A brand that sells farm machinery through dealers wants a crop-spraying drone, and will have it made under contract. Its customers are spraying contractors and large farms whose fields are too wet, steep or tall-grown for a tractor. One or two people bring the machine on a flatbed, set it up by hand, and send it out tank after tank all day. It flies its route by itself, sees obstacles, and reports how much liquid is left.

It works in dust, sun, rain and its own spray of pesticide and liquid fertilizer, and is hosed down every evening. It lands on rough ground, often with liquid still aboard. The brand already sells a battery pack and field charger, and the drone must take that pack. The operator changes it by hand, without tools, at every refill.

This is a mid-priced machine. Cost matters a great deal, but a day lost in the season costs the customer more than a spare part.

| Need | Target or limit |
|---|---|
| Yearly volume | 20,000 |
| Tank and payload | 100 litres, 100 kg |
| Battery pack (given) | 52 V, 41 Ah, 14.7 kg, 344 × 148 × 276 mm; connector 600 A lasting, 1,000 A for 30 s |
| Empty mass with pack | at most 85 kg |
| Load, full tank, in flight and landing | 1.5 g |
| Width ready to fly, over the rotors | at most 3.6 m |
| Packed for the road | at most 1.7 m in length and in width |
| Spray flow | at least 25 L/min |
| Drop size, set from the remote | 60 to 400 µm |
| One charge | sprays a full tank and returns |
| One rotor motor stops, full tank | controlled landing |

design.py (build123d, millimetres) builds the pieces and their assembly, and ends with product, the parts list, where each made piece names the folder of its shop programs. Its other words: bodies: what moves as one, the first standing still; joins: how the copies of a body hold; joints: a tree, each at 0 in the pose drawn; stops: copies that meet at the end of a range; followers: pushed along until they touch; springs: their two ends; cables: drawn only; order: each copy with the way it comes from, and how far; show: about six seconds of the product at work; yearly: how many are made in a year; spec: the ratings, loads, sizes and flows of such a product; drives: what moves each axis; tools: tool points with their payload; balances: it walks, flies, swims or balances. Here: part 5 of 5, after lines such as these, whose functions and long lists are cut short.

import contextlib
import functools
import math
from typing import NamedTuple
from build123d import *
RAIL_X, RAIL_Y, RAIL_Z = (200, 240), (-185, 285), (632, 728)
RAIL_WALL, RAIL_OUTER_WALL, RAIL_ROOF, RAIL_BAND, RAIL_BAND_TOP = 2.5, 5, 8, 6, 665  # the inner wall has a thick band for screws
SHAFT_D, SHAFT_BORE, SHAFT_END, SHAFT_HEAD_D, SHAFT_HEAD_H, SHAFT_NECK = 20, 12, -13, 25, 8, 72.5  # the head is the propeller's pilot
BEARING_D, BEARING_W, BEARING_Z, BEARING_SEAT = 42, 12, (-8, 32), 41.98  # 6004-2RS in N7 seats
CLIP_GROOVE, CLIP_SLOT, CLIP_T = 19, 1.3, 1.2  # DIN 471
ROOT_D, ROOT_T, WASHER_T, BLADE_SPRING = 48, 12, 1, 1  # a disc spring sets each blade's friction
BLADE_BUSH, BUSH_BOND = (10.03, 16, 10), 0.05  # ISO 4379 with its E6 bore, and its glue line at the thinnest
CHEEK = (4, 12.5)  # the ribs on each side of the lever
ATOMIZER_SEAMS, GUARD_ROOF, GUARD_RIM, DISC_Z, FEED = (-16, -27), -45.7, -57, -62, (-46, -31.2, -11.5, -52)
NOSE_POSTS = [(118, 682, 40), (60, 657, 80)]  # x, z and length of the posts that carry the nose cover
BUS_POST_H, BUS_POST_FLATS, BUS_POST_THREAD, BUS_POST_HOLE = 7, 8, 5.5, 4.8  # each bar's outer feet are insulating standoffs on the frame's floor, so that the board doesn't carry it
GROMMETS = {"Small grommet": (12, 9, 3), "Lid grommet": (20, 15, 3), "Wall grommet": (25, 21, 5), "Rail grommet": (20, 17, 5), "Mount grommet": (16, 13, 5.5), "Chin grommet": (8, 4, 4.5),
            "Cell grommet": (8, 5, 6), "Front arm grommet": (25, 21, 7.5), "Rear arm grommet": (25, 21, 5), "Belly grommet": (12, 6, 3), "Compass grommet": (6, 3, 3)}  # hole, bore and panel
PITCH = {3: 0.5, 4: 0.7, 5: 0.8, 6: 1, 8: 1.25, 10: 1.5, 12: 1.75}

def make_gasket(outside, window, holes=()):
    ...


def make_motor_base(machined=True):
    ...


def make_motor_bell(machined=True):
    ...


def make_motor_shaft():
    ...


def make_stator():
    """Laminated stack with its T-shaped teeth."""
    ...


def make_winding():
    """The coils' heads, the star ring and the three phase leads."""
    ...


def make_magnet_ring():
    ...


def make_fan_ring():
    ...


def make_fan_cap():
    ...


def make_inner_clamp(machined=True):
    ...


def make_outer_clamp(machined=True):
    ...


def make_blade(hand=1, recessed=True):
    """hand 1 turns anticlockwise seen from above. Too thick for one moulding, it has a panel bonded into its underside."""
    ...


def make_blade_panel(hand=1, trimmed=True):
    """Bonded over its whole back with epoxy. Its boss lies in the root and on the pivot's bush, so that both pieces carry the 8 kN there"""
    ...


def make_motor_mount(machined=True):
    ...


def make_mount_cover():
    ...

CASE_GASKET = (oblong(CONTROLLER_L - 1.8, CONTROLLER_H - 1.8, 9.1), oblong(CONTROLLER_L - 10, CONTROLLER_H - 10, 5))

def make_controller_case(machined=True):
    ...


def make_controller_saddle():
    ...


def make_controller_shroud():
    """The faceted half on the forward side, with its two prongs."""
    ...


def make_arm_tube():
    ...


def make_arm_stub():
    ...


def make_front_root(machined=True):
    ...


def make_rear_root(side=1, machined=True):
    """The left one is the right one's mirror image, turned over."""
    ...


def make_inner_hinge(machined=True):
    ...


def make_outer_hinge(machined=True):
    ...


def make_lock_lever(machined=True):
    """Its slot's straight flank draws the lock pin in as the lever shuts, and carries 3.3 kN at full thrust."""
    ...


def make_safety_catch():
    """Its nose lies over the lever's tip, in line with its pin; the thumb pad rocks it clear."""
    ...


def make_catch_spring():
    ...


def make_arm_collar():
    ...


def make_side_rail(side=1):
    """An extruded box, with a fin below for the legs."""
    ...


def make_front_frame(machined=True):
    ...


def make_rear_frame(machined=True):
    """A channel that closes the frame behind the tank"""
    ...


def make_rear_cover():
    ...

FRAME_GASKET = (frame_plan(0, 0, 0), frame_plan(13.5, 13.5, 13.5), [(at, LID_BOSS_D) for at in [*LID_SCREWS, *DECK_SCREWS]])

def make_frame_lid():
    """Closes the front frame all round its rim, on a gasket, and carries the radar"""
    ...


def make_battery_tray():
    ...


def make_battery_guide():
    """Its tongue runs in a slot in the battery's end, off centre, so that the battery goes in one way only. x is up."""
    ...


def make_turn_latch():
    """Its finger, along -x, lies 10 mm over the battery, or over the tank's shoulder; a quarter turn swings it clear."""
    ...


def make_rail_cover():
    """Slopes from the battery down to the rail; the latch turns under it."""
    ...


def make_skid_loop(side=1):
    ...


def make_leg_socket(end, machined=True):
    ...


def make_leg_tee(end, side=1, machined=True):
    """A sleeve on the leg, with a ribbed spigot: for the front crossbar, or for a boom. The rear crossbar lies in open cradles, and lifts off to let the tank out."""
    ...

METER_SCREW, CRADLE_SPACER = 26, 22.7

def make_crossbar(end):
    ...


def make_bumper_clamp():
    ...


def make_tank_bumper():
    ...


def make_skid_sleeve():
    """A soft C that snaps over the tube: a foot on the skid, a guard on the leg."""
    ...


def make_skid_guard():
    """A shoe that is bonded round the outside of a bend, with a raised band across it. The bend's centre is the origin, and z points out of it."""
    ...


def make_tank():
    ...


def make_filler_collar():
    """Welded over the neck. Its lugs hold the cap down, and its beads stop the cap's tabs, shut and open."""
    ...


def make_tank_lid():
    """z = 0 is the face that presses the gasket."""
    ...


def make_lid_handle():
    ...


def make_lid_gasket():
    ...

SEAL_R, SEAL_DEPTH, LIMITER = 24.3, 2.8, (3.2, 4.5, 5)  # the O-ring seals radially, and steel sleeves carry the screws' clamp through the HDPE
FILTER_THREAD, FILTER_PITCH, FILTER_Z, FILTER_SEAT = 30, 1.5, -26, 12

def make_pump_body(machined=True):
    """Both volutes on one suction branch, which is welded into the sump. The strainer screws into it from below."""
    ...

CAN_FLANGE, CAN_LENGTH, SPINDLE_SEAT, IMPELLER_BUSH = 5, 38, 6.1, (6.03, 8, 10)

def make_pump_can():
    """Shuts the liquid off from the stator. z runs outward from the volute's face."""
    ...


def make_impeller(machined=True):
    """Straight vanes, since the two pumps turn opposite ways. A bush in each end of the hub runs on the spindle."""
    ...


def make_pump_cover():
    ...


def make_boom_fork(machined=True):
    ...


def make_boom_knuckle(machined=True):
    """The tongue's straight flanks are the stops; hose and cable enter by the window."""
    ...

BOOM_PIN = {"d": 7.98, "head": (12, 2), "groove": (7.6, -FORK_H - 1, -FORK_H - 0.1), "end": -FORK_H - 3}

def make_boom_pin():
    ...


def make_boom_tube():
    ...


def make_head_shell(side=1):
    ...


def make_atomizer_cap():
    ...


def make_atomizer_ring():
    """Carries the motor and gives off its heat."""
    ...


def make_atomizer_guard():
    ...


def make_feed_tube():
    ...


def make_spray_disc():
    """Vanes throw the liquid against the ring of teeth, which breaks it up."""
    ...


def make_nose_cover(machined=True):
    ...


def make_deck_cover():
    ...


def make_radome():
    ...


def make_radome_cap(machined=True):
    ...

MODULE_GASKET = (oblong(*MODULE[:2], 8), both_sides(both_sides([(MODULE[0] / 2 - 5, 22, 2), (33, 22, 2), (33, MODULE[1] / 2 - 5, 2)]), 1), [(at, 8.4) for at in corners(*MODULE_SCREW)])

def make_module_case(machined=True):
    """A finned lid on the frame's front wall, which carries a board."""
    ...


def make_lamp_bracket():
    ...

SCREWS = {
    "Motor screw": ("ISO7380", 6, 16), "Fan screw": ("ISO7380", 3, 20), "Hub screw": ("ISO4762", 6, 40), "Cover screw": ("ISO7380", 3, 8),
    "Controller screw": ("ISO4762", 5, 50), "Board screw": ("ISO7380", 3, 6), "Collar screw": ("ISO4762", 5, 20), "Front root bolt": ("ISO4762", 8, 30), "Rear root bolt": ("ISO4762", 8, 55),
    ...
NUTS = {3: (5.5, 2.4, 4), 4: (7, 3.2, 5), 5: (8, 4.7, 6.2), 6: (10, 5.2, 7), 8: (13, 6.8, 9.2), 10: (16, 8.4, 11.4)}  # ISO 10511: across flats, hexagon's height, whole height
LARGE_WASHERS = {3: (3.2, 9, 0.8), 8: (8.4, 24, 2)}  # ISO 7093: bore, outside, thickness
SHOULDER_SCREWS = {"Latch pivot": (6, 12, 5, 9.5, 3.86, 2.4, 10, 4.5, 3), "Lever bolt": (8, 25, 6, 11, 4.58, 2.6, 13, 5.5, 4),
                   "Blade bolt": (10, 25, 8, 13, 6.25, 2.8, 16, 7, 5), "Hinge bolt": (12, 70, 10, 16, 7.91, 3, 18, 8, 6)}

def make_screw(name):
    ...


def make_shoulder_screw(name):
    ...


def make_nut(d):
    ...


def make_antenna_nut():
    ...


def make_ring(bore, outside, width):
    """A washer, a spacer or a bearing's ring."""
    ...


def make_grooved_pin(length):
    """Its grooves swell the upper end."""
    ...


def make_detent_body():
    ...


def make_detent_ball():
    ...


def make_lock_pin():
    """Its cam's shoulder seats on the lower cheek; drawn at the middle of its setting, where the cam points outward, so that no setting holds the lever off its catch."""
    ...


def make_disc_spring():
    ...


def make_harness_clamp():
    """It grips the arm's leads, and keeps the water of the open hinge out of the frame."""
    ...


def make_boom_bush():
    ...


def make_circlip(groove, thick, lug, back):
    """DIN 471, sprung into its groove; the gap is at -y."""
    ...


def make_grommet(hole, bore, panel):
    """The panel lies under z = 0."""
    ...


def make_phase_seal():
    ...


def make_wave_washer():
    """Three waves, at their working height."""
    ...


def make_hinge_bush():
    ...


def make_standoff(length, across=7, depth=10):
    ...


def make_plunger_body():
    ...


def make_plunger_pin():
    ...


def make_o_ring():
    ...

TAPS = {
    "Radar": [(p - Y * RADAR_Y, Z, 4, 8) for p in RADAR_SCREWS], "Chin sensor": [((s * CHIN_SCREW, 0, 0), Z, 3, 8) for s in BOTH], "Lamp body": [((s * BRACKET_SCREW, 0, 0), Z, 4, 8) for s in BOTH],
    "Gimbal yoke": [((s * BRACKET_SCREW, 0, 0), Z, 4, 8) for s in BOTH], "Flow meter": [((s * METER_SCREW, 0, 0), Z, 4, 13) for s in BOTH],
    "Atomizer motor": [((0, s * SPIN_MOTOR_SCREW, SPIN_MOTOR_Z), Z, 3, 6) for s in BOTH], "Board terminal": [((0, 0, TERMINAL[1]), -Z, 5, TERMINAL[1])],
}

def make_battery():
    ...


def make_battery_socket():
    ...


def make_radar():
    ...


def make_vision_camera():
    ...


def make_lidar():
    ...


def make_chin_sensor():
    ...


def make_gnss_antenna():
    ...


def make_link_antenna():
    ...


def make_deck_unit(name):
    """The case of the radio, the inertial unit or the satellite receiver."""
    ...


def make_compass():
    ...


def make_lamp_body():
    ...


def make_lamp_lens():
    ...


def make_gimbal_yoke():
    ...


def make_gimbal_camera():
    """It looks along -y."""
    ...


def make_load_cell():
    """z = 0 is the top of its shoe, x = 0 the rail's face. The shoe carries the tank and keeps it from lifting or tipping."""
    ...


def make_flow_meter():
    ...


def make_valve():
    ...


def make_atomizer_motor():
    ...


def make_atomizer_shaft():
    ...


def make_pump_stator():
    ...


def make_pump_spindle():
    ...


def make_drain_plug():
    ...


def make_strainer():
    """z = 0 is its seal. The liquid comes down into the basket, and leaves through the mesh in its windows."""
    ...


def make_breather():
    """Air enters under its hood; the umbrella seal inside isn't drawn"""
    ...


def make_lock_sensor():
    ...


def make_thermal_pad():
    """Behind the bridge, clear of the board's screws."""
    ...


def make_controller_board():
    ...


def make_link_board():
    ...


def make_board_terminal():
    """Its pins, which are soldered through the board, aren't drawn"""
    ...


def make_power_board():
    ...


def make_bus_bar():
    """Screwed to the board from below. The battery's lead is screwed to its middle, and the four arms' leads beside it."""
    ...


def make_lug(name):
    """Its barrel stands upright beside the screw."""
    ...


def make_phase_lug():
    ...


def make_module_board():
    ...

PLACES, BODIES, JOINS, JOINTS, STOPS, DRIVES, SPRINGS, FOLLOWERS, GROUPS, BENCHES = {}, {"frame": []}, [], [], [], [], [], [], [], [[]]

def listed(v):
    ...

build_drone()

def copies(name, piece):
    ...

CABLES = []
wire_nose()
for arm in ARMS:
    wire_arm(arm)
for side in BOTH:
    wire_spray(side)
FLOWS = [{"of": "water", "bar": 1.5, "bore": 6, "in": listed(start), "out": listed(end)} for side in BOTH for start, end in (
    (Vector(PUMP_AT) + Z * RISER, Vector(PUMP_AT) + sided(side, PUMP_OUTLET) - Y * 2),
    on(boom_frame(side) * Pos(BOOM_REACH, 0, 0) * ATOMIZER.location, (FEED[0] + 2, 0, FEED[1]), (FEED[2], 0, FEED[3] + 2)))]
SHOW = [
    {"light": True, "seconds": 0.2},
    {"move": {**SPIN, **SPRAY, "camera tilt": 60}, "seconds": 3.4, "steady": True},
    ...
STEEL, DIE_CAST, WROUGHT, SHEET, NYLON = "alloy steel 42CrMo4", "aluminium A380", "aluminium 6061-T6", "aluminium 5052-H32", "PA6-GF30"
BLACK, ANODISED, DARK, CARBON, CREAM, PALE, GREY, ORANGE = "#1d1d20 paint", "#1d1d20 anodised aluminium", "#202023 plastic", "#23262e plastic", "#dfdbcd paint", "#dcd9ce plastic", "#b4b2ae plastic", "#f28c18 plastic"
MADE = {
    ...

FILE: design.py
    "Motor mount": (DIE_CAST, BLACK), "Mount cover": (NYLON, DARK), "Controller case": (DIE_CAST, CREAM), "Controller saddle": (NYLON, DARK),
    "Controller shroud": (NYLON, DARK), "Controller board": ("FR4", "green"), "Motor base": (DIE_CAST, CREAM), "Motor bell": (DIE_CAST, CREAM),
    "Motor shaft": ("stainless steel 420", "stainless steel"), "Fan ring": (NYLON, PALE), "Fan cap": (NYLON, PALE), "Inner clamp": (WROUGHT, ANODISED),
    "Outer clamp": (WROUGHT, ANODISED), "Blade anticlockwise": (NYLON, CARBON), "Blade clockwise": (NYLON, CARBON),
    "Blade panel anticlockwise": (NYLON, CARBON), "Blade panel clockwise": (NYLON, CARBON), "Skid loop left": (WROUGHT, BLACK),
    "Skid loop right": (WROUGHT, BLACK), "Skid sleeve": ("TPU", "dark grey rubber"), "Skid guard": ("TPU", "dark grey rubber"), "Front leg socket": (DIE_CAST, BLACK), "Rear leg socket": (DIE_CAST, BLACK),
    "Front tee": (NYLON, DARK), "Rear tee": (DIE_CAST, BLACK), "Rear tee left": (DIE_CAST, BLACK), "Front crossbar": (WROUGHT, BLACK), "Rear crossbar": (WROUGHT, BLACK),
    "Bumper clamp": (NYLON, DARK), "Tank bumper": (NYLON, DARK), "Lamp bracket": (SHEET, ANODISED), "Tank": ("HDPE", "#f1f0e6 plastic"),
    "Filler collar": ("HDPE", GREY), "Tank lid": ("PP", GREY), "Lid handle": ("PP", ORANGE), "Lid gasket": ("foam", "black rubber"),
    "Pump body": ("HDPE", DARK), "Pump can": ("PPS-GF40", DARK), "Impeller": ("PPS-GF40", DARK), "Pump cover": (DIE_CAST, BLACK),
    "Boom fork": (DIE_CAST, BLACK), "Boom knuckle": (DIE_CAST, BLACK), "Boom pin": ("stainless steel 304", "stainless steel"), "Boom tube": (WROUGHT, ANODISED),
    "Head shell A": (NYLON, DARK), "Head shell B": (NYLON, DARK), "Atomizer cap": (NYLON, DARK), "Atomizer ring": (DIE_CAST, "#f28c18 paint"),
    "Atomizer guard": (NYLON, DARK), "Feed tube": ("stainless steel 316", "stainless steel"), "Spray disc": ("acetal (POM)", DARK), "Nose cover": ("ASA", PALE),
    "Deck cover": ("ASA", PALE), "Radome": ("ASA", GREY), "Radome cap": ("ASA", GREY), "Module case": (DIE_CAST, BLACK),
    "Bus bar": ("copper", "tin"), "Power board": ("FR4", "green"), "Avionics board": ("FR4", "green"), "Spray board": ("FR4", "green"), "Link board": ("FR4", "green"),
    "Controller gasket": ("foam", "black rubber"), "Frame gasket": ("foam", "black rubber"), "Module gasket": ("foam", "black rubber"),
}


def thread(male, d, start, end, pitch=None):
    return {"male": male, "d": d, "pitch": pitch or PITCH[d], "from": listed(start), "to": listed(end)}


def unit(name, material, finish, grams, *threads):
    return {"bought": name, "material": material, "finish": finish, "grams": grams, **({"threads": list(threads)} if threads else {})}


ROTOR_MOTOR = "frameless outer-rotor brushless motor 155 x 16, 36 slots, 42 poles, 60 rpm/V, 52 V 4 kW"
PUMP_MOTOR, SPIN_MOTOR = "frameless canned brushless pump motor 45 x 30 with built-in driver and sealed socket, 52 V 150 W", "sealed brushless motor 35 x 19 with built-in driver and sealed socket, 52 V 120 W, 15000 rpm"
BATTERY = "lithium flight battery 14S 52 V 41 Ah with management board, thermistors, fuse and solid-state switch"
LAMP, GIMBAL, PLUNGER = "LED flood lamp 12 V 20 W", "tilting FPV camera with gimbal motor, 12 V 4 W", "index plunger M8x1, pin 4, travel 4, with rest position"
BALL_PLUNGER = "press-in spring ball plunger 6 x 8, ball 5, travel 1.5, 7 to 13 N"
STAINLESS = "stainless steel A2"  # every screw that goes into a tapped hole has a locking patch; the others have lock nuts
BOUGHT = {
    "Stator": unit(ROTOR_MOTOR, "electrical steel", "#2c3a33 paint", 620), "Winding": unit(ROTOR_MOTOR, "copper", "copper", 450), "Magnet ring": unit(ROTOR_MOTOR, "steel", "nickel", 310),
    "Bearing outer ring": {"bought": "BEARING 6004"}, "Bearing inner ring": {"bought": "BEARING 6004"},
    "Shaft circlip": {**unit("shaft circlip DIN 471 20 x 1.2, groove 19 x 1.3", "stainless spring steel", "stainless steel", 1.3), "flexible": True},
    "Boom circlip": {**unit("shaft circlip DIN 471 8 x 0.8, groove 7.6 x 0.9", "stainless spring steel", "stainless steel", 0.24), "flexible": True},
    "Blade washer": unit("PTFE-lined thrust washer 10.2 x 46 x 1", "stainless steel strip with PTFE lining", "stainless steel", 10),
    "Blade bush": unit("plain bush ISO 4379 C 10 x 16 x 10", "phosphor bronze", "bronze", 10.8),
    "Hinge bush": unit("flanged composite bush 12 x 14 x 9, flange 20", "mild steel strip with sintered bronze and PTFE lining", "tin-plated steel", 4),
    "Lock pin": unit("eccentric bolt M6, journal 12, cam 10, throw 0.5, hardened", "stainless steel 420", "stainless steel", 21, thread(True, 6, (0, 0, -CHEEK[1]), (0, 0, -CHEEK[1] - 10))),
    "Catch pin": unit("grooved pin ISO 8741 4 x 22", "stainless steel", "stainless steel", 2.1), "Harness clamp": unit("slit four-hole rubber cable seal 50 x 12", "rubber EPDM", "black rubber", 25),
    "Stop pin": unit("grooved pin ISO 8741 4 x 14", "stainless steel", "stainless steel", 1.4),
    "Detent body": unit(BALL_PLUNGER, "stainless steel", "stainless steel", 0.7), "Detent ball": unit(BALL_PLUNGER, "stainless steel", "stainless steel", 0.5),
    "Boom bush": unit("slit three-hole rubber cable seal 24.4 x 10", "rubber EPDM", "black rubber", 3),
    "Blade spring": {**unit("disc spring DIN 2093 C 22.5 x 11.2 x 0.6, free height 1.4, 370 N at 1.0", "stainless steel 301", "stainless steel", 1.4), "flexible": True},
    "Lock sensor": unit("inductive proximity sensor M6 x 18, range 2 mm, 12 V, set with thread lock", "stainless steel", "stainless steel", 4, thread(True, 6, (0, 0, 0), (0, 0, -18))),
    "Thermal pad": unit("self-adhesive thermal gap pad 66 x 42 x 3.5, squeezed to 3, 6 W/mK", "silicone", "grey rubber", 24),
    "Battery": unit(BATTERY, "PC-ABS", "#c9c7bf plastic", 14700),
    "Battery socket": unit("blind-mate bladed battery socket 60 V 600 A, 1000 A for 30 s, floats 1.5 mm, with pilot pins, signal pins, face seal and 50 mm2 leads", "PBT-GF30", DARK, 260),
    "Arm lug": unit("upright crimp lug M5, 16 mm2", "copper", "tin", 7), "Battery lug": unit("upright crimp lug M6, 50 mm2", "copper", "tin", 10),
    "Phase lug": unit("crimp ring lug DIN 46234 5-10", "copper", "tin", 3), "Board terminal": unit("through-hole reflow screw terminal M5, 12 x 12 x 7, 180 A", "brass", "tin", 7),
    "Phase seal": {**unit("slit rubber grommet for a 16 mm hole, with three 6 mm ways", "rubber EPDM", "black rubber", 1.2), "flexible": True},
    "Satellite receiver": unit("dual-antenna RTK satellite receiver with heading, 5 V 2 W", "aluminium", BLACK, 45), "Compass": unit("self-adhesive compass module, 5 V 0.1 W", "PC-ABS", DARK, 2),
    "Radar": unit("phased-array obstacle radar 24 GHz with vision processor for four cameras, 12 V 15 W", "aluminium", "dark grey plastic", 520),
    "Vision camera": unit("sealed fisheye camera module 12 mm, 5 V 1 W", "glass", "black plastic", 6),
    "Laser scanner": unit("laser scanner with bracket, 12 V 7 W", "PC", "#10182a plastic", 150),
    "Chin sensor": unit("downward radar and stereo vision sensor, 12 V 4 W", "PC-ABS", GREY, 70),
    "Satellite antenna": unit("RTK satellite antenna 44 mm, M12x1 stud", "ASA", GREY, 45, thread(True, 12, (0, 0, 0), (0, 0, -11), 1)), "Antenna nut": {"bought": "ISO4035 M12x1"},
    "Link antenna": unit("link antenna 2.4 and 5.8 GHz, 96 mm, M4 stud", "TPU", DARK, 18, thread(True, 4, (0, 0, 0), (0, 0, -6))),
    "Radio": unit("radio link module with video input, 12 V 8 W", "aluminium", BLACK, 85), "Inertial unit": unit("dual inertial unit on internal vibration dampers, with barometer, 5 V 1 W", "aluminium", BLACK, 70),
    "Lamp body": unit(LAMP, "aluminium", BLACK, 130), "Lamp lens": unit(LAMP, "PC", "#ffe9a8 plastic", 16),
    "Gimbal yoke": unit(GIMBAL, "PC-ABS", DARK, 90), "Gimbal camera": unit(GIMBAL, "PC-ABS", DARK, 55),
    "Load cell": unit("beam load cell 200 kg, tension and compression, with shoe and overload stop, 3 to 5 V", "aluminium", "aluminium", 70),
    "Flow meter": unit("two-channel electromagnetic flow meter 20 L/min, 12 V 3 W", "PPS-GF40", DARK, 240),
    "Valve": unit("solenoid valve, normally shut, Kv 1.7, FKM seat, sealed socket, 52 V 6 W", "PPS-GF40", DARK, 120),
    "Atomizer motor": unit(SPIN_MOTOR, "aluminium", "blackened steel", 75), "Atomizer shaft": unit(SPIN_MOTOR, "stainless steel", "stainless steel", 16, thread(True, 5, (0, 0, DISC_Z), (0, 0, DISC_Z - 8))),
    "Disc spring": {"bought": "DIN137 M5"}, "Latch spring": {**unit("wave spring washer 10 x 6.4 x 0.25, free height 1.3, 30 N at 0.8", "stainless steel 301", "stainless steel", 0.09), "flexible": True},

    **{piece: {**unit(f"rubber grommet for a {hole} mm hole, {hole} x {bore}, {panel} mm panel", "rubber", "black rubber", round(hole * (panel + 4) / 70, 1)), "flexible": True} for piece, (hole, bore, panel) in GROMMETS.items()},
    "Pump stator": unit(PUMP_MOTOR, "electrical steel", "copper", 170), "Pump magnet": unit(PUMP_MOTOR, "ferrite", "dark grey plastic", 40),
    "Pump spindle": unit("ceramic pump spindle 6 x 52 with thrust collar and glue groove", "alumina", "white plastic", 6),
    "Pump seal": {"bought": "ORING 45x2", "material": "rubber FKM"},
    "Drain plug": unit("fluted drain plug M8 with seal", "PP", DARK, 8, thread(True, 8, (0, 0, 0), (0, 0, -16))),
    "Strainer": unit("screw-in suction filter M30x1.5, 100 mesh, with fluted cap and seal", "PP", DARK, 26, thread(True, FILTER_THREAD, (0, 0, 0), (0, 0, 12), FILTER_PITCH)),
    "Breather": unit("snap-in umbrella vacuum relief valve 12 mm, opens at 5 mbar, 25 L/min at 15 mbar", "PP", DARK, 1.5),
    "Impeller bush": unit("silicon carbide bush 6 F6 x 8 x 10", "silicon carbide", "dark grey plastic", 0.7),
    "Limiter sleeve": unit("compression limiter 3.2 x 4.5 x 5", "stainless steel", "stainless steel", 0.3),
    "Plunger body": unit(PLUNGER, "zinc steel", "zinc steel", 6, thread(True, 8, (0, 0, -1), (0, 0, -15), 1)), "Plunger pin": unit(PLUNGER, "steel pin, blackened, with a pa6 knob", "black", 6),
    "Rail spacer": unit("stainless spacer 8.4 x 14 x 35", "stainless steel", "stainless steel", 27), "Bar spacer": unit("aluminium spacer 4.3 x 7, cut to 22.9", "aluminium", "aluminium", 1.5),
    "Cradle spacer": unit(f"aluminium spacer 5.3 x 8, cut to {CRADLE_SPACER}", "aluminium", "aluminium", 1.7),
    **{f"Washer M{d}": {"bought": f"ISO7089 M{d}", "material": STAINLESS} for d in (4, 6, 8, 10)},
    **{f"Large washer M{d}": unit(f"large washer ISO 7093 {bore} x {outside} x {thick}", STAINLESS, "stainless steel", grams) for (d, (bore, outside, thick)), grams in zip(LARGE_WASHERS.items(), (0.35, 6.3))},
    **{piece: unit(f"male-female hexagon standoff M4 x {length} + 6, 7 across flats, brass", "brass", "nickel", round(0.35 * length), thread(True, 4, (0, 0, 0), (0, 0, -6)), thread(False, 4, (0, 0, length), (0, 0, length - 10)))
       for piece, (_, _, length) in zip(("Short standoff", "Long standoff"), NOSE_POSTS)},
    "Bus standoff": unit(f"insulating male-female hexagon standoff M4 x {BUS_POST_H} + 6, {BUS_POST_FLATS} across flats", NYLON, DARK, 0.5, thread(True, 4, (0, 0, 0), (0, 0, -6)),
                         thread(False, 4, (0, 0, BUS_POST_H), (0, 0, BUS_POST_H - BUS_POST_THREAD))),
    **{f"Lock nut M{d}": {"bought": f"ISO10511 M{d}", "material": STAINLESS} for d in NUTS},
    **{piece: unit(f"shoulder screw {d} x {length}, M{m}, ISO 7379, 12.9, black zinc flake", "alloy steel 12.9", "black zinc steel", grams, thread(True, m, (0, 0, -neck), (0, 0, -reach)))
       for (piece, (d, length, m, reach, _, neck, *_)), grams in zip(SHOULDER_SCREWS.items(), (6.4, 16, 29.7, 85))},
    **{piece: {"bought": f"{kind} {'M' * (kind != 'TAPPING')}{d}x{length}", "material": STAINLESS} for piece, (kind, d, length) in SCREWS.items()},
}
for piece, holes in TAPS.items():
    BOUGHT[piece]["threads"] = [thread(False, d, at, Vector(at) + along * depth) for at, along, d, depth in holes]

PIECES = {**{piece: {"folder": piece.lower().replace(" ", "_"), "material": material, "finish": finish} for piece, (material, finish) in MADE.items()}, **BOUGHT}


if __name__ == "__main__":
    assembly = Compound(children=[
        *copies("Front frame", make_front_frame()),  # Front frame
        *copies("Rail left", make_side_rail(-1)),  # Rail left
        *copies("Rail right", make_side_rail(1)),  # Rail right
        *copies("Rear frame", make_rear_frame()),  # Rear frame
        *copies("Rear cover", make_rear_cover()),  # Rear cover
        *copies("Frame lid", make_frame_lid()),  # Frame lid
        *copies("Battery tray", make_battery_tray()),  # Battery tray
        *copies("Battery guide", make_battery_guide()),  # Battery guide
        *copies("Turn latch", make_turn_latch()),  # Turn latch
        *copies("Rail cover", make_rail_cover()),  # Rail cover
        *copies("Front root", make_front_root()),  # Front root
        *copies("Rear root", make_rear_root(1)),  # Rear root
        *copies("Rear root left", make_rear_root(-1)),  # Rear root left
        *copies("Arm stub", make_arm_stub()),  # Arm stub
        *copies("Arm tube", make_arm_tube()),  # Arm tube
        *copies("Inner hinge", make_inner_hinge()),  # Inner hinge
        *copies("Outer hinge", make_outer_hinge()),  # Outer hinge
        *copies("Lock lever", make_lock_lever()),  # Lock lever
        *copies("Safety catch", make_safety_catch()),  # Safety catch
        *copies("Catch spring", make_catch_spring()),  # Catch spring
        *copies("Arm collar", make_arm_collar()),  # Arm collar
        *copies("Motor mount", make_motor_mount()),  # Motor mount
        *copies("Mount cover", make_mount_cover()),  # Mount cover
        *copies("Controller case", make_controller_case()),  # Controller case
        *copies("Controller saddle", make_controller_saddle()),  # Controller saddle
        *copies("Controller shroud", make_controller_shroud()),  # Controller shroud
        *copies("Controller board", make_controller_board()),  # Controller board
        *copies("Motor base", make_motor_base()),  # Motor base
        *copies("Motor bell", make_motor_bell()),  # Motor bell
        *copies("Motor shaft", make_motor_shaft()),  # Motor shaft
        *copies("Fan ring", make_fan_ring()),  # Fan ring
        *copies("Fan cap", make_fan_cap()),  # Fan cap
        *copies("Inner clamp", make_inner_clamp()),  # Inner clamp
        *copies("Outer clamp", make_outer_clamp()),  # Outer clamp
        *copies("Blade anticlockwise", make_blade(1)),  # Blade anticlockwise
        *copies("Blade clockwise", make_blade(-1)),  # Blade clockwise
        *copies("Blade panel anticlockwise", make_blade_panel(1)),  # Blade panel anticlockwise
        *copies("Blade panel clockwise", make_blade_panel(-1)),  # Blade panel clockwise
        *copies("Skid loop left", make_skid_loop(-1)),  # Skid loop left
        *copies("Skid loop right", make_skid_loop(1)),  # Skid loop right
        *copies("Skid sleeve", make_skid_sleeve()),  # Skid sleeve
        *copies("Skid guard", make_skid_guard()),  # Skid guard
        *copies("Front leg socket", make_leg_socket(0)),  # Front leg socket
        *copies("Rear leg socket", make_leg_socket(1)),  # Rear leg socket
        *copies("Front tee", make_leg_tee(0)),  # Front tee
        *copies("Rear tee", make_leg_tee(1)),  # Rear tee
        *copies("Rear tee left", make_leg_tee(1, -1)),  # Rear tee left
        *copies("Front crossbar", make_crossbar(0)),  # Front crossbar
        *copies("Rear crossbar", make_crossbar(1)),  # Rear crossbar
        *copies("Bumper clamp", make_bumper_clamp()),  # Bumper clamp
        *copies("Tank bumper", make_tank_bumper()),  # Tank bumper
        *copies("Lamp bracket", make_lamp_bracket()),  # Lamp bracket
        *copies("Tank", make_tank()),  # Tank
        *copies("Filler collar", make_filler_collar()),  # Filler collar
        *copies("Tank lid", make_tank_lid()),  # Tank lid
        *copies("Lid handle", make_lid_handle()),  # Lid handle
        *copies("Lid gasket", make_lid_gasket()),  # Lid gasket
        *copies("Pump body", make_pump_body()),  # Pump body
        *copies("Pump can", make_pump_can()),  # Pump can
        *copies("Impeller", make_impeller()),  # Impeller
        *copies("Pump cover", make_pump_cover()),  # Pump cover
        *copies("Boom fork", make_boom_fork()),  # Boom fork
        *copies("Boom knuckle", make_boom_knuckle()),  # Boom knuckle
        *copies("Boom pin", make_boom_pin()),  # Boom pin
        *copies("Boom tube", make_boom_tube()),  # Boom tube
        *copies("Head shell A", make_head_shell(1)),  # Head shell A
        *copies("Head shell B", make_head_shell(-1)),  # Head shell B
        *copies("Atomizer cap", make_atomizer_cap()),  # Atomizer cap
        *copies("Atomizer ring", make_atomizer_ring()),  # Atomizer ring
        *copies("Atomizer guard", make_atomizer_guard()),  # Atomizer guard
        *copies("Feed tube", make_feed_tube()),  # Feed tube
        *copies("Spray disc", make_spray_disc()),  # Spray disc
        *copies("Nose cover", make_nose_cover()),  # Nose cover
        *copies("Deck cover", make_deck_cover()),  # Deck cover
        *copies("Radome", make_radome()),  # Radome
        *copies("Radome cap", make_radome_cap()),  # Radome cap
        *copies("Module case", make_module_case()),  # Module case
        *copies("Bus bar", make_bus_bar()),  # Bus bar
        *copies("Power board", make_power_board()),  # Power board
        *copies("Avionics board", make_module_board()),  # Avionics board
        *copies("Spray board", make_module_board()),  # Spray board
        *copies("Link board", make_link_board()),  # Link board
        *copies("Controller gasket", make_gasket(*CASE_GASKET)),  # Controller gasket
        *copies("Frame gasket", make_gasket(*FRAME_GASKET)),  # Frame gasket
        *copies("Module gasket", make_gasket(*MODULE_GASKET)),  # Module gasket
        *copies("Stator", make_stator()),  # Stator
        *copies("Winding", make_winding()),  # Winding
        *copies("Magnet ring", make_magnet_ring()),  # Magnet ring
        *copies("Bearing outer ring", make_ring(27, BEARING_D, BEARING_W)),  # Bearing outer ring
        *copies("Bearing inner ring", make_ring(SHAFT_D, 27, BEARING_W)),  # Bearing inner ring
        *copies("Shaft circlip", make_circlip(CLIP_GROOVE, CLIP_T, 4, 2.6)),  # Shaft circlip
        *copies("Blade washer", make_ring(10.2, 46, WASHER_T)),  # Blade washer
        *copies("Blade bush", make_ring(*BLADE_BUSH)),  # Blade bush
        *copies("Hinge bush", make_hinge_bush()),  # Hinge bush
        *copies("Lock pin", make_lock_pin()),  # Lock pin
        *copies("Catch pin", make_grooved_pin(22)),  # Catch pin
        *copies("Stop pin", make_grooved_pin(14)),  # Stop pin
        *copies("Detent body", make_detent_body()),  # Detent body
        *copies("Detent ball", make_detent_ball()),  # Detent ball
        *copies("Blade spring", make_disc_spring()),  # Blade spring
        *copies("Harness clamp", make_harness_clamp()),  # Harness clamp
        *copies("Lock sensor", make_lock_sensor()),  # Lock sensor
        *copies("Thermal pad", make_thermal_pad()),  # Thermal pad
        *copies("Battery", make_battery()),  # Battery
        *copies("Battery socket", make_battery_socket()),  # Battery socket
        *copies("Radar", make_radar()),  # Radar
        *copies("Vision camera", make_vision_camera()),  # Vision camera
        *copies("Laser scanner", make_lidar()),  # Laser scanner
        *copies("Chin sensor", make_chin_sensor()),  # Chin sensor
        *copies("Satellite antenna", make_gnss_antenna()),  # Satellite antenna
        *copies("Antenna nut", make_antenna_nut()),  # Antenna nut
        *copies("Link antenna", make_link_antenna()),  # Link antenna
        *copies("Radio", make_deck_unit("Radio")),  # Radio
        *copies("Inertial unit", make_deck_unit("Inertial unit")),  # Inertial unit
        *copies("Satellite receiver", make_deck_unit("Satellite receiver")),  # Satellite receiver
        *copies("Compass", make_compass()),  # Compass
        *copies("Lamp body", make_lamp_body()),  # Lamp body
        *copies("Lamp lens", make_lamp_lens()),  # Lamp lens
        *copies("Gimbal yoke", make_gimbal_yoke()),  # Gimbal yoke
        *copies("Gimbal camera", make_gimbal_camera()),  # Gimbal camera
        *copies("Load cell", make_load_cell()),  # Load cell
        *copies("Flow meter", make_flow_meter()),  # Flow meter
        *copies("Valve", make_valve()),  # Valve
        *copies("Atomizer motor", make_atomizer_motor()),  # Atomizer motor
        *copies("Atomizer shaft", make_atomizer_shaft()),  # Atomizer shaft
        *copies("Disc spring", make_ring(5.3, 11, 0.5)),  # Disc spring
        *copies("Pump stator", make_pump_stator()),  # Pump stator
        *copies("Pump magnet", make_ring(12.1, 22.6, 24)),  # Pump magnet
        *copies("Pump spindle", make_pump_spindle()),  # Pump spindle
        *copies("Impeller bush", make_ring(IMPELLER_BUSH[0], IMPELLER_BUSH[1] + 0.03, IMPELLER_BUSH[2])),  # Impeller bush
        *copies("Limiter sleeve", make_ring(*LIMITER)),  # Limiter sleeve
        *copies("Pump seal", make_o_ring()),  # Pump seal
        *copies("Drain plug", make_drain_plug()),  # Drain plug
        *copies("Strainer", make_strainer()),  # Strainer
        *copies("Breather", make_breather()),  # Breather
        *copies("Plunger body", make_plunger_body()),  # Plunger body
        *copies("Plunger pin", make_plunger_pin()),  # Plunger pin
        *copies("Boom circlip", make_circlip(BOOM_PIN["groove"][0], 0.8, 3.2, 1.5)),  # Boom circlip
        *copies("Latch spring", make_wave_washer()),  # Latch spring
        *copies("Small grommet", make_grommet(*GROMMETS["Small grommet"])),  # Small grommet
        *copies("Lid grommet", make_grommet(*GROMMETS["Lid grommet"])),  # Lid grommet
        *copies("Wall grommet", make_grommet(*GROMMETS["Wall grommet"])),  # Wall grommet
        *copies("Rail grommet", make_grommet(*GROMMETS["Rail grommet"])),  # Rail grommet
        *copies("Mount grommet", make_grommet(*GROMMETS["Mount grommet"])),  # Mount grommet
        *copies("Chin grommet", make_grommet(*GROMMETS["Chin grommet"])),  # Chin grommet
        *copies("Cell grommet", make_grommet(*GROMMETS["Cell grommet"])),  # Cell grommet
        *copies("Front arm grommet", make_grommet(*GROMMETS["Front arm grommet"])),  # Front arm grommet
        *copies("Rear arm grommet", make_grommet(*GROMMETS["Rear arm grommet"])),  # Rear arm grommet
        *copies("Belly grommet", make_grommet(*GROMMETS["Belly grommet"])),  # Belly grommet
        *copies("Compass grommet", make_grommet(*GROMMETS["Compass grommet"])),  # Compass grommet
        *copies("Phase seal", make_phase_seal()),  # Phase seal
        *copies("Phase lug", make_phase_lug()),  # Phase lug
        *copies("Board terminal", make_board_terminal()),  # Board terminal
        *copies("Boom bush", make_boom_bush()),  # Boom bush
        *copies("Arm lug", make_lug("Arm lug")),  # Arm lug
        *copies("Battery lug", make_lug("Battery lug")),  # Battery lug
        *copies("Rail spacer", make_ring(8.4, 14, RAIL_X[1] - RAIL_X[0] - RAIL_OUTER_WALL)),  # Rail spacer
        *copies("Bar spacer", make_ring(4.3, 7, 22.9)),  # Bar spacer
        *copies("Cradle spacer", make_ring(5.3, 8, CRADLE_SPACER)),  # Cradle spacer
        *copies("Large washer M3", make_ring(*LARGE_WASHERS[3])),  # Large washer M3
        *copies("Large washer M8", make_ring(*LARGE_WASHERS[8])),  # Large washer M8
        *copies("Washer M4", make_ring(4.3, 9, 0.8)),  # Washer M4
        *copies("Washer M6", make_ring(6.4, 12, 1.6)),  # Washer M6
        *copies("Washer M8", make_ring(8.4, 16, 1.6)),  # Washer M8
        *copies("Washer M10", make_ring(10.5, 20, 2)),  # Washer M10
        *copies("Short standoff", make_standoff(NOSE_POSTS[0][2])),  # Short standoff
        *copies("Long standoff", make_standoff(NOSE_POSTS[1][2])),  # Long standoff
        *copies("Bus standoff", make_standoff(BUS_POST_H, BUS_POST_FLATS, BUS_POST_THREAD)),  # Bus standoff
        *copies("Lock nut M3", make_nut(3)),  # Lock nut M3
        *copies("Lock nut M4", make_nut(4)),  # Lock nut M4
        *copies("Lock nut M5", make_nut(5)),  # Lock nut M5
        *copies("Lock nut M6", make_nut(6)),  # Lock nut M6
        *copies("Lock nut M8", make_nut(8)),  # Lock nut M8
        *copies("Lock nut M10", make_nut(10)),  # Lock nut M10
        *copies("Latch pivot", make_shoulder_screw("Latch pivot")),  # Latch pivot
        *copies("Lever bolt", make_shoulder_screw("Lever bolt")),  # Lever bolt
        *copies("Blade bolt", make_shoulder_screw("Blade bolt")),  # Blade bolt
        *copies("Hinge bolt", make_shoulder_screw("Hinge bolt")),  # Hinge bolt
        *copies("Motor screw", make_screw("Motor screw")),  # Motor screw
        *copies("Fan screw", make_screw("Fan screw")),  # Fan screw
        *copies("Hub screw", make_screw("Hub screw")),  # Hub screw
        *copies("Cover screw", make_screw("Cover screw")),  # Cover screw
        *copies("Controller screw", make_screw("Controller screw")),  # Controller screw
        *copies("Board screw", make_screw("Board screw")),  # Board screw
        *copies("Collar screw", make_screw("Collar screw")),  # Collar screw
        *copies("Front root bolt", make_screw("Front root bolt")),  # Front root bolt
        *copies("Rear root bolt", make_screw("Rear root bolt")),  # Rear root bolt
        *copies("Rail screw", make_screw("Rail screw")),  # Rail screw
        *copies("Leg screw", make_screw("Leg screw")),  # Leg screw
        *copies("Leg bolt", make_screw("Leg bolt")),  # Leg bolt
        *copies("Crossbar bolt", make_screw("Crossbar bolt")),  # Crossbar bolt
        *copies("Fork bolt", make_screw("Fork bolt")),  # Fork bolt
        *copies("Short screw", make_screw("Short screw")),  # Short screw
        *copies("Lug screw", make_screw("Lug screw")),  # Lug screw
        *copies("Terminal screw", make_screw("Terminal screw")),  # Terminal screw
        *copies("Cell screw", make_screw("Cell screw")),  # Cell screw
        *copies("Panel screw", make_screw("Panel screw")),  # Panel screw
        *copies("Deck screw", make_screw("Deck screw")),  # Deck screw
        *copies("Module screw", make_screw("Module screw")),  # Module screw
        *copies("Bracket bolt", make_screw("Bracket bolt")),  # Bracket bolt
        *copies("Head screw", make_screw("Head screw")),  # Head screw
        *copies("Pump screw", make_screw("Pump screw")),  # Pump screw
        *copies("Plastics screw", make_screw("Plastics screw")),  # Plastics screw
        *copies("Long plastics screw", make_screw("Long plastics screw")),  # Long plastics screw
        *copies("Atomizer screw", make_screw("Atomizer screw")),  # Atomizer screw
    ])

product = {
    "name": "Coaxial folding spray drone, 100 litres",
    "yearly": 20000,
    "pieces": PIECES,
    "bodies": BODIES,
    "joins": JOINS,
    "joints": JOINTS,
    "stops": STOPS,
    "springs": SPRINGS,
    "followers": FOLLOWERS,
    "drives": DRIVES,
    "tools": [{"on": "Tank-1", "at": [0, 90, 440], "payload_kg": 100}],
    "balances": True,
    "order": [*GROUPS, *BENCHES[0]],
    # 52 V, 135 A to each arm: bus bars - a pair of 16 mm2 silicone leads with lugs - link board (2400 uF) - both controller boards - three 10 mm2 phase leads with lugs - rotor motors (sensorless, no brake).
    # In the phases, at 0.159 N m/A: 101 A hovering, 120 A lasting (19 N m), 200 A for seconds (32 N m). Each controller measures its three legs' current, the bus and its temperature, and trips at 230 A.
    # CAN, 1 Mbit/s: one line through both front arms and one through both rear arms, each with 120 ohm at both tips; a third from the avionics board, with the battery beside it, to the spray board.
    # 52 V, 15 A fuse: power board - spray board - two pumps (3 A) and two atomizers (2.3 A), each with a 4 A fuse and a driver of its own, and two valves (0.12 A, one 0.5 A fuse, shut without power).
    # 12 V from four 3 A converters on the power board, each with a 1.6 A fuse in its 52 V feed, behind one of 7.5 A: avionics 1.4 A (laser scanner, chin sensor, arm-lock sensors, and at 5 V the inertial unit, the satellite
    # receiver and the compass); radio with camera 1 A, which also backs up the avionics through a diode; radar with the vision cameras 1.6 A; lamp 1.7 A. Radar, laser scanner, chin sensor, inertial unit,
    # receiver and radio each have a serial line to the avionics board, and the camera's video goes to the radio. The spray board makes its own 12 V for the flow meter, and 3.3 V for the load cells.
    # The cores of each signal or small supply lead are drawn as one cable
    "cables": CABLES,
    "show": SHOW,
    "spec": {"grams": 75000, "volts": 52, "flows": FLOWS},
}
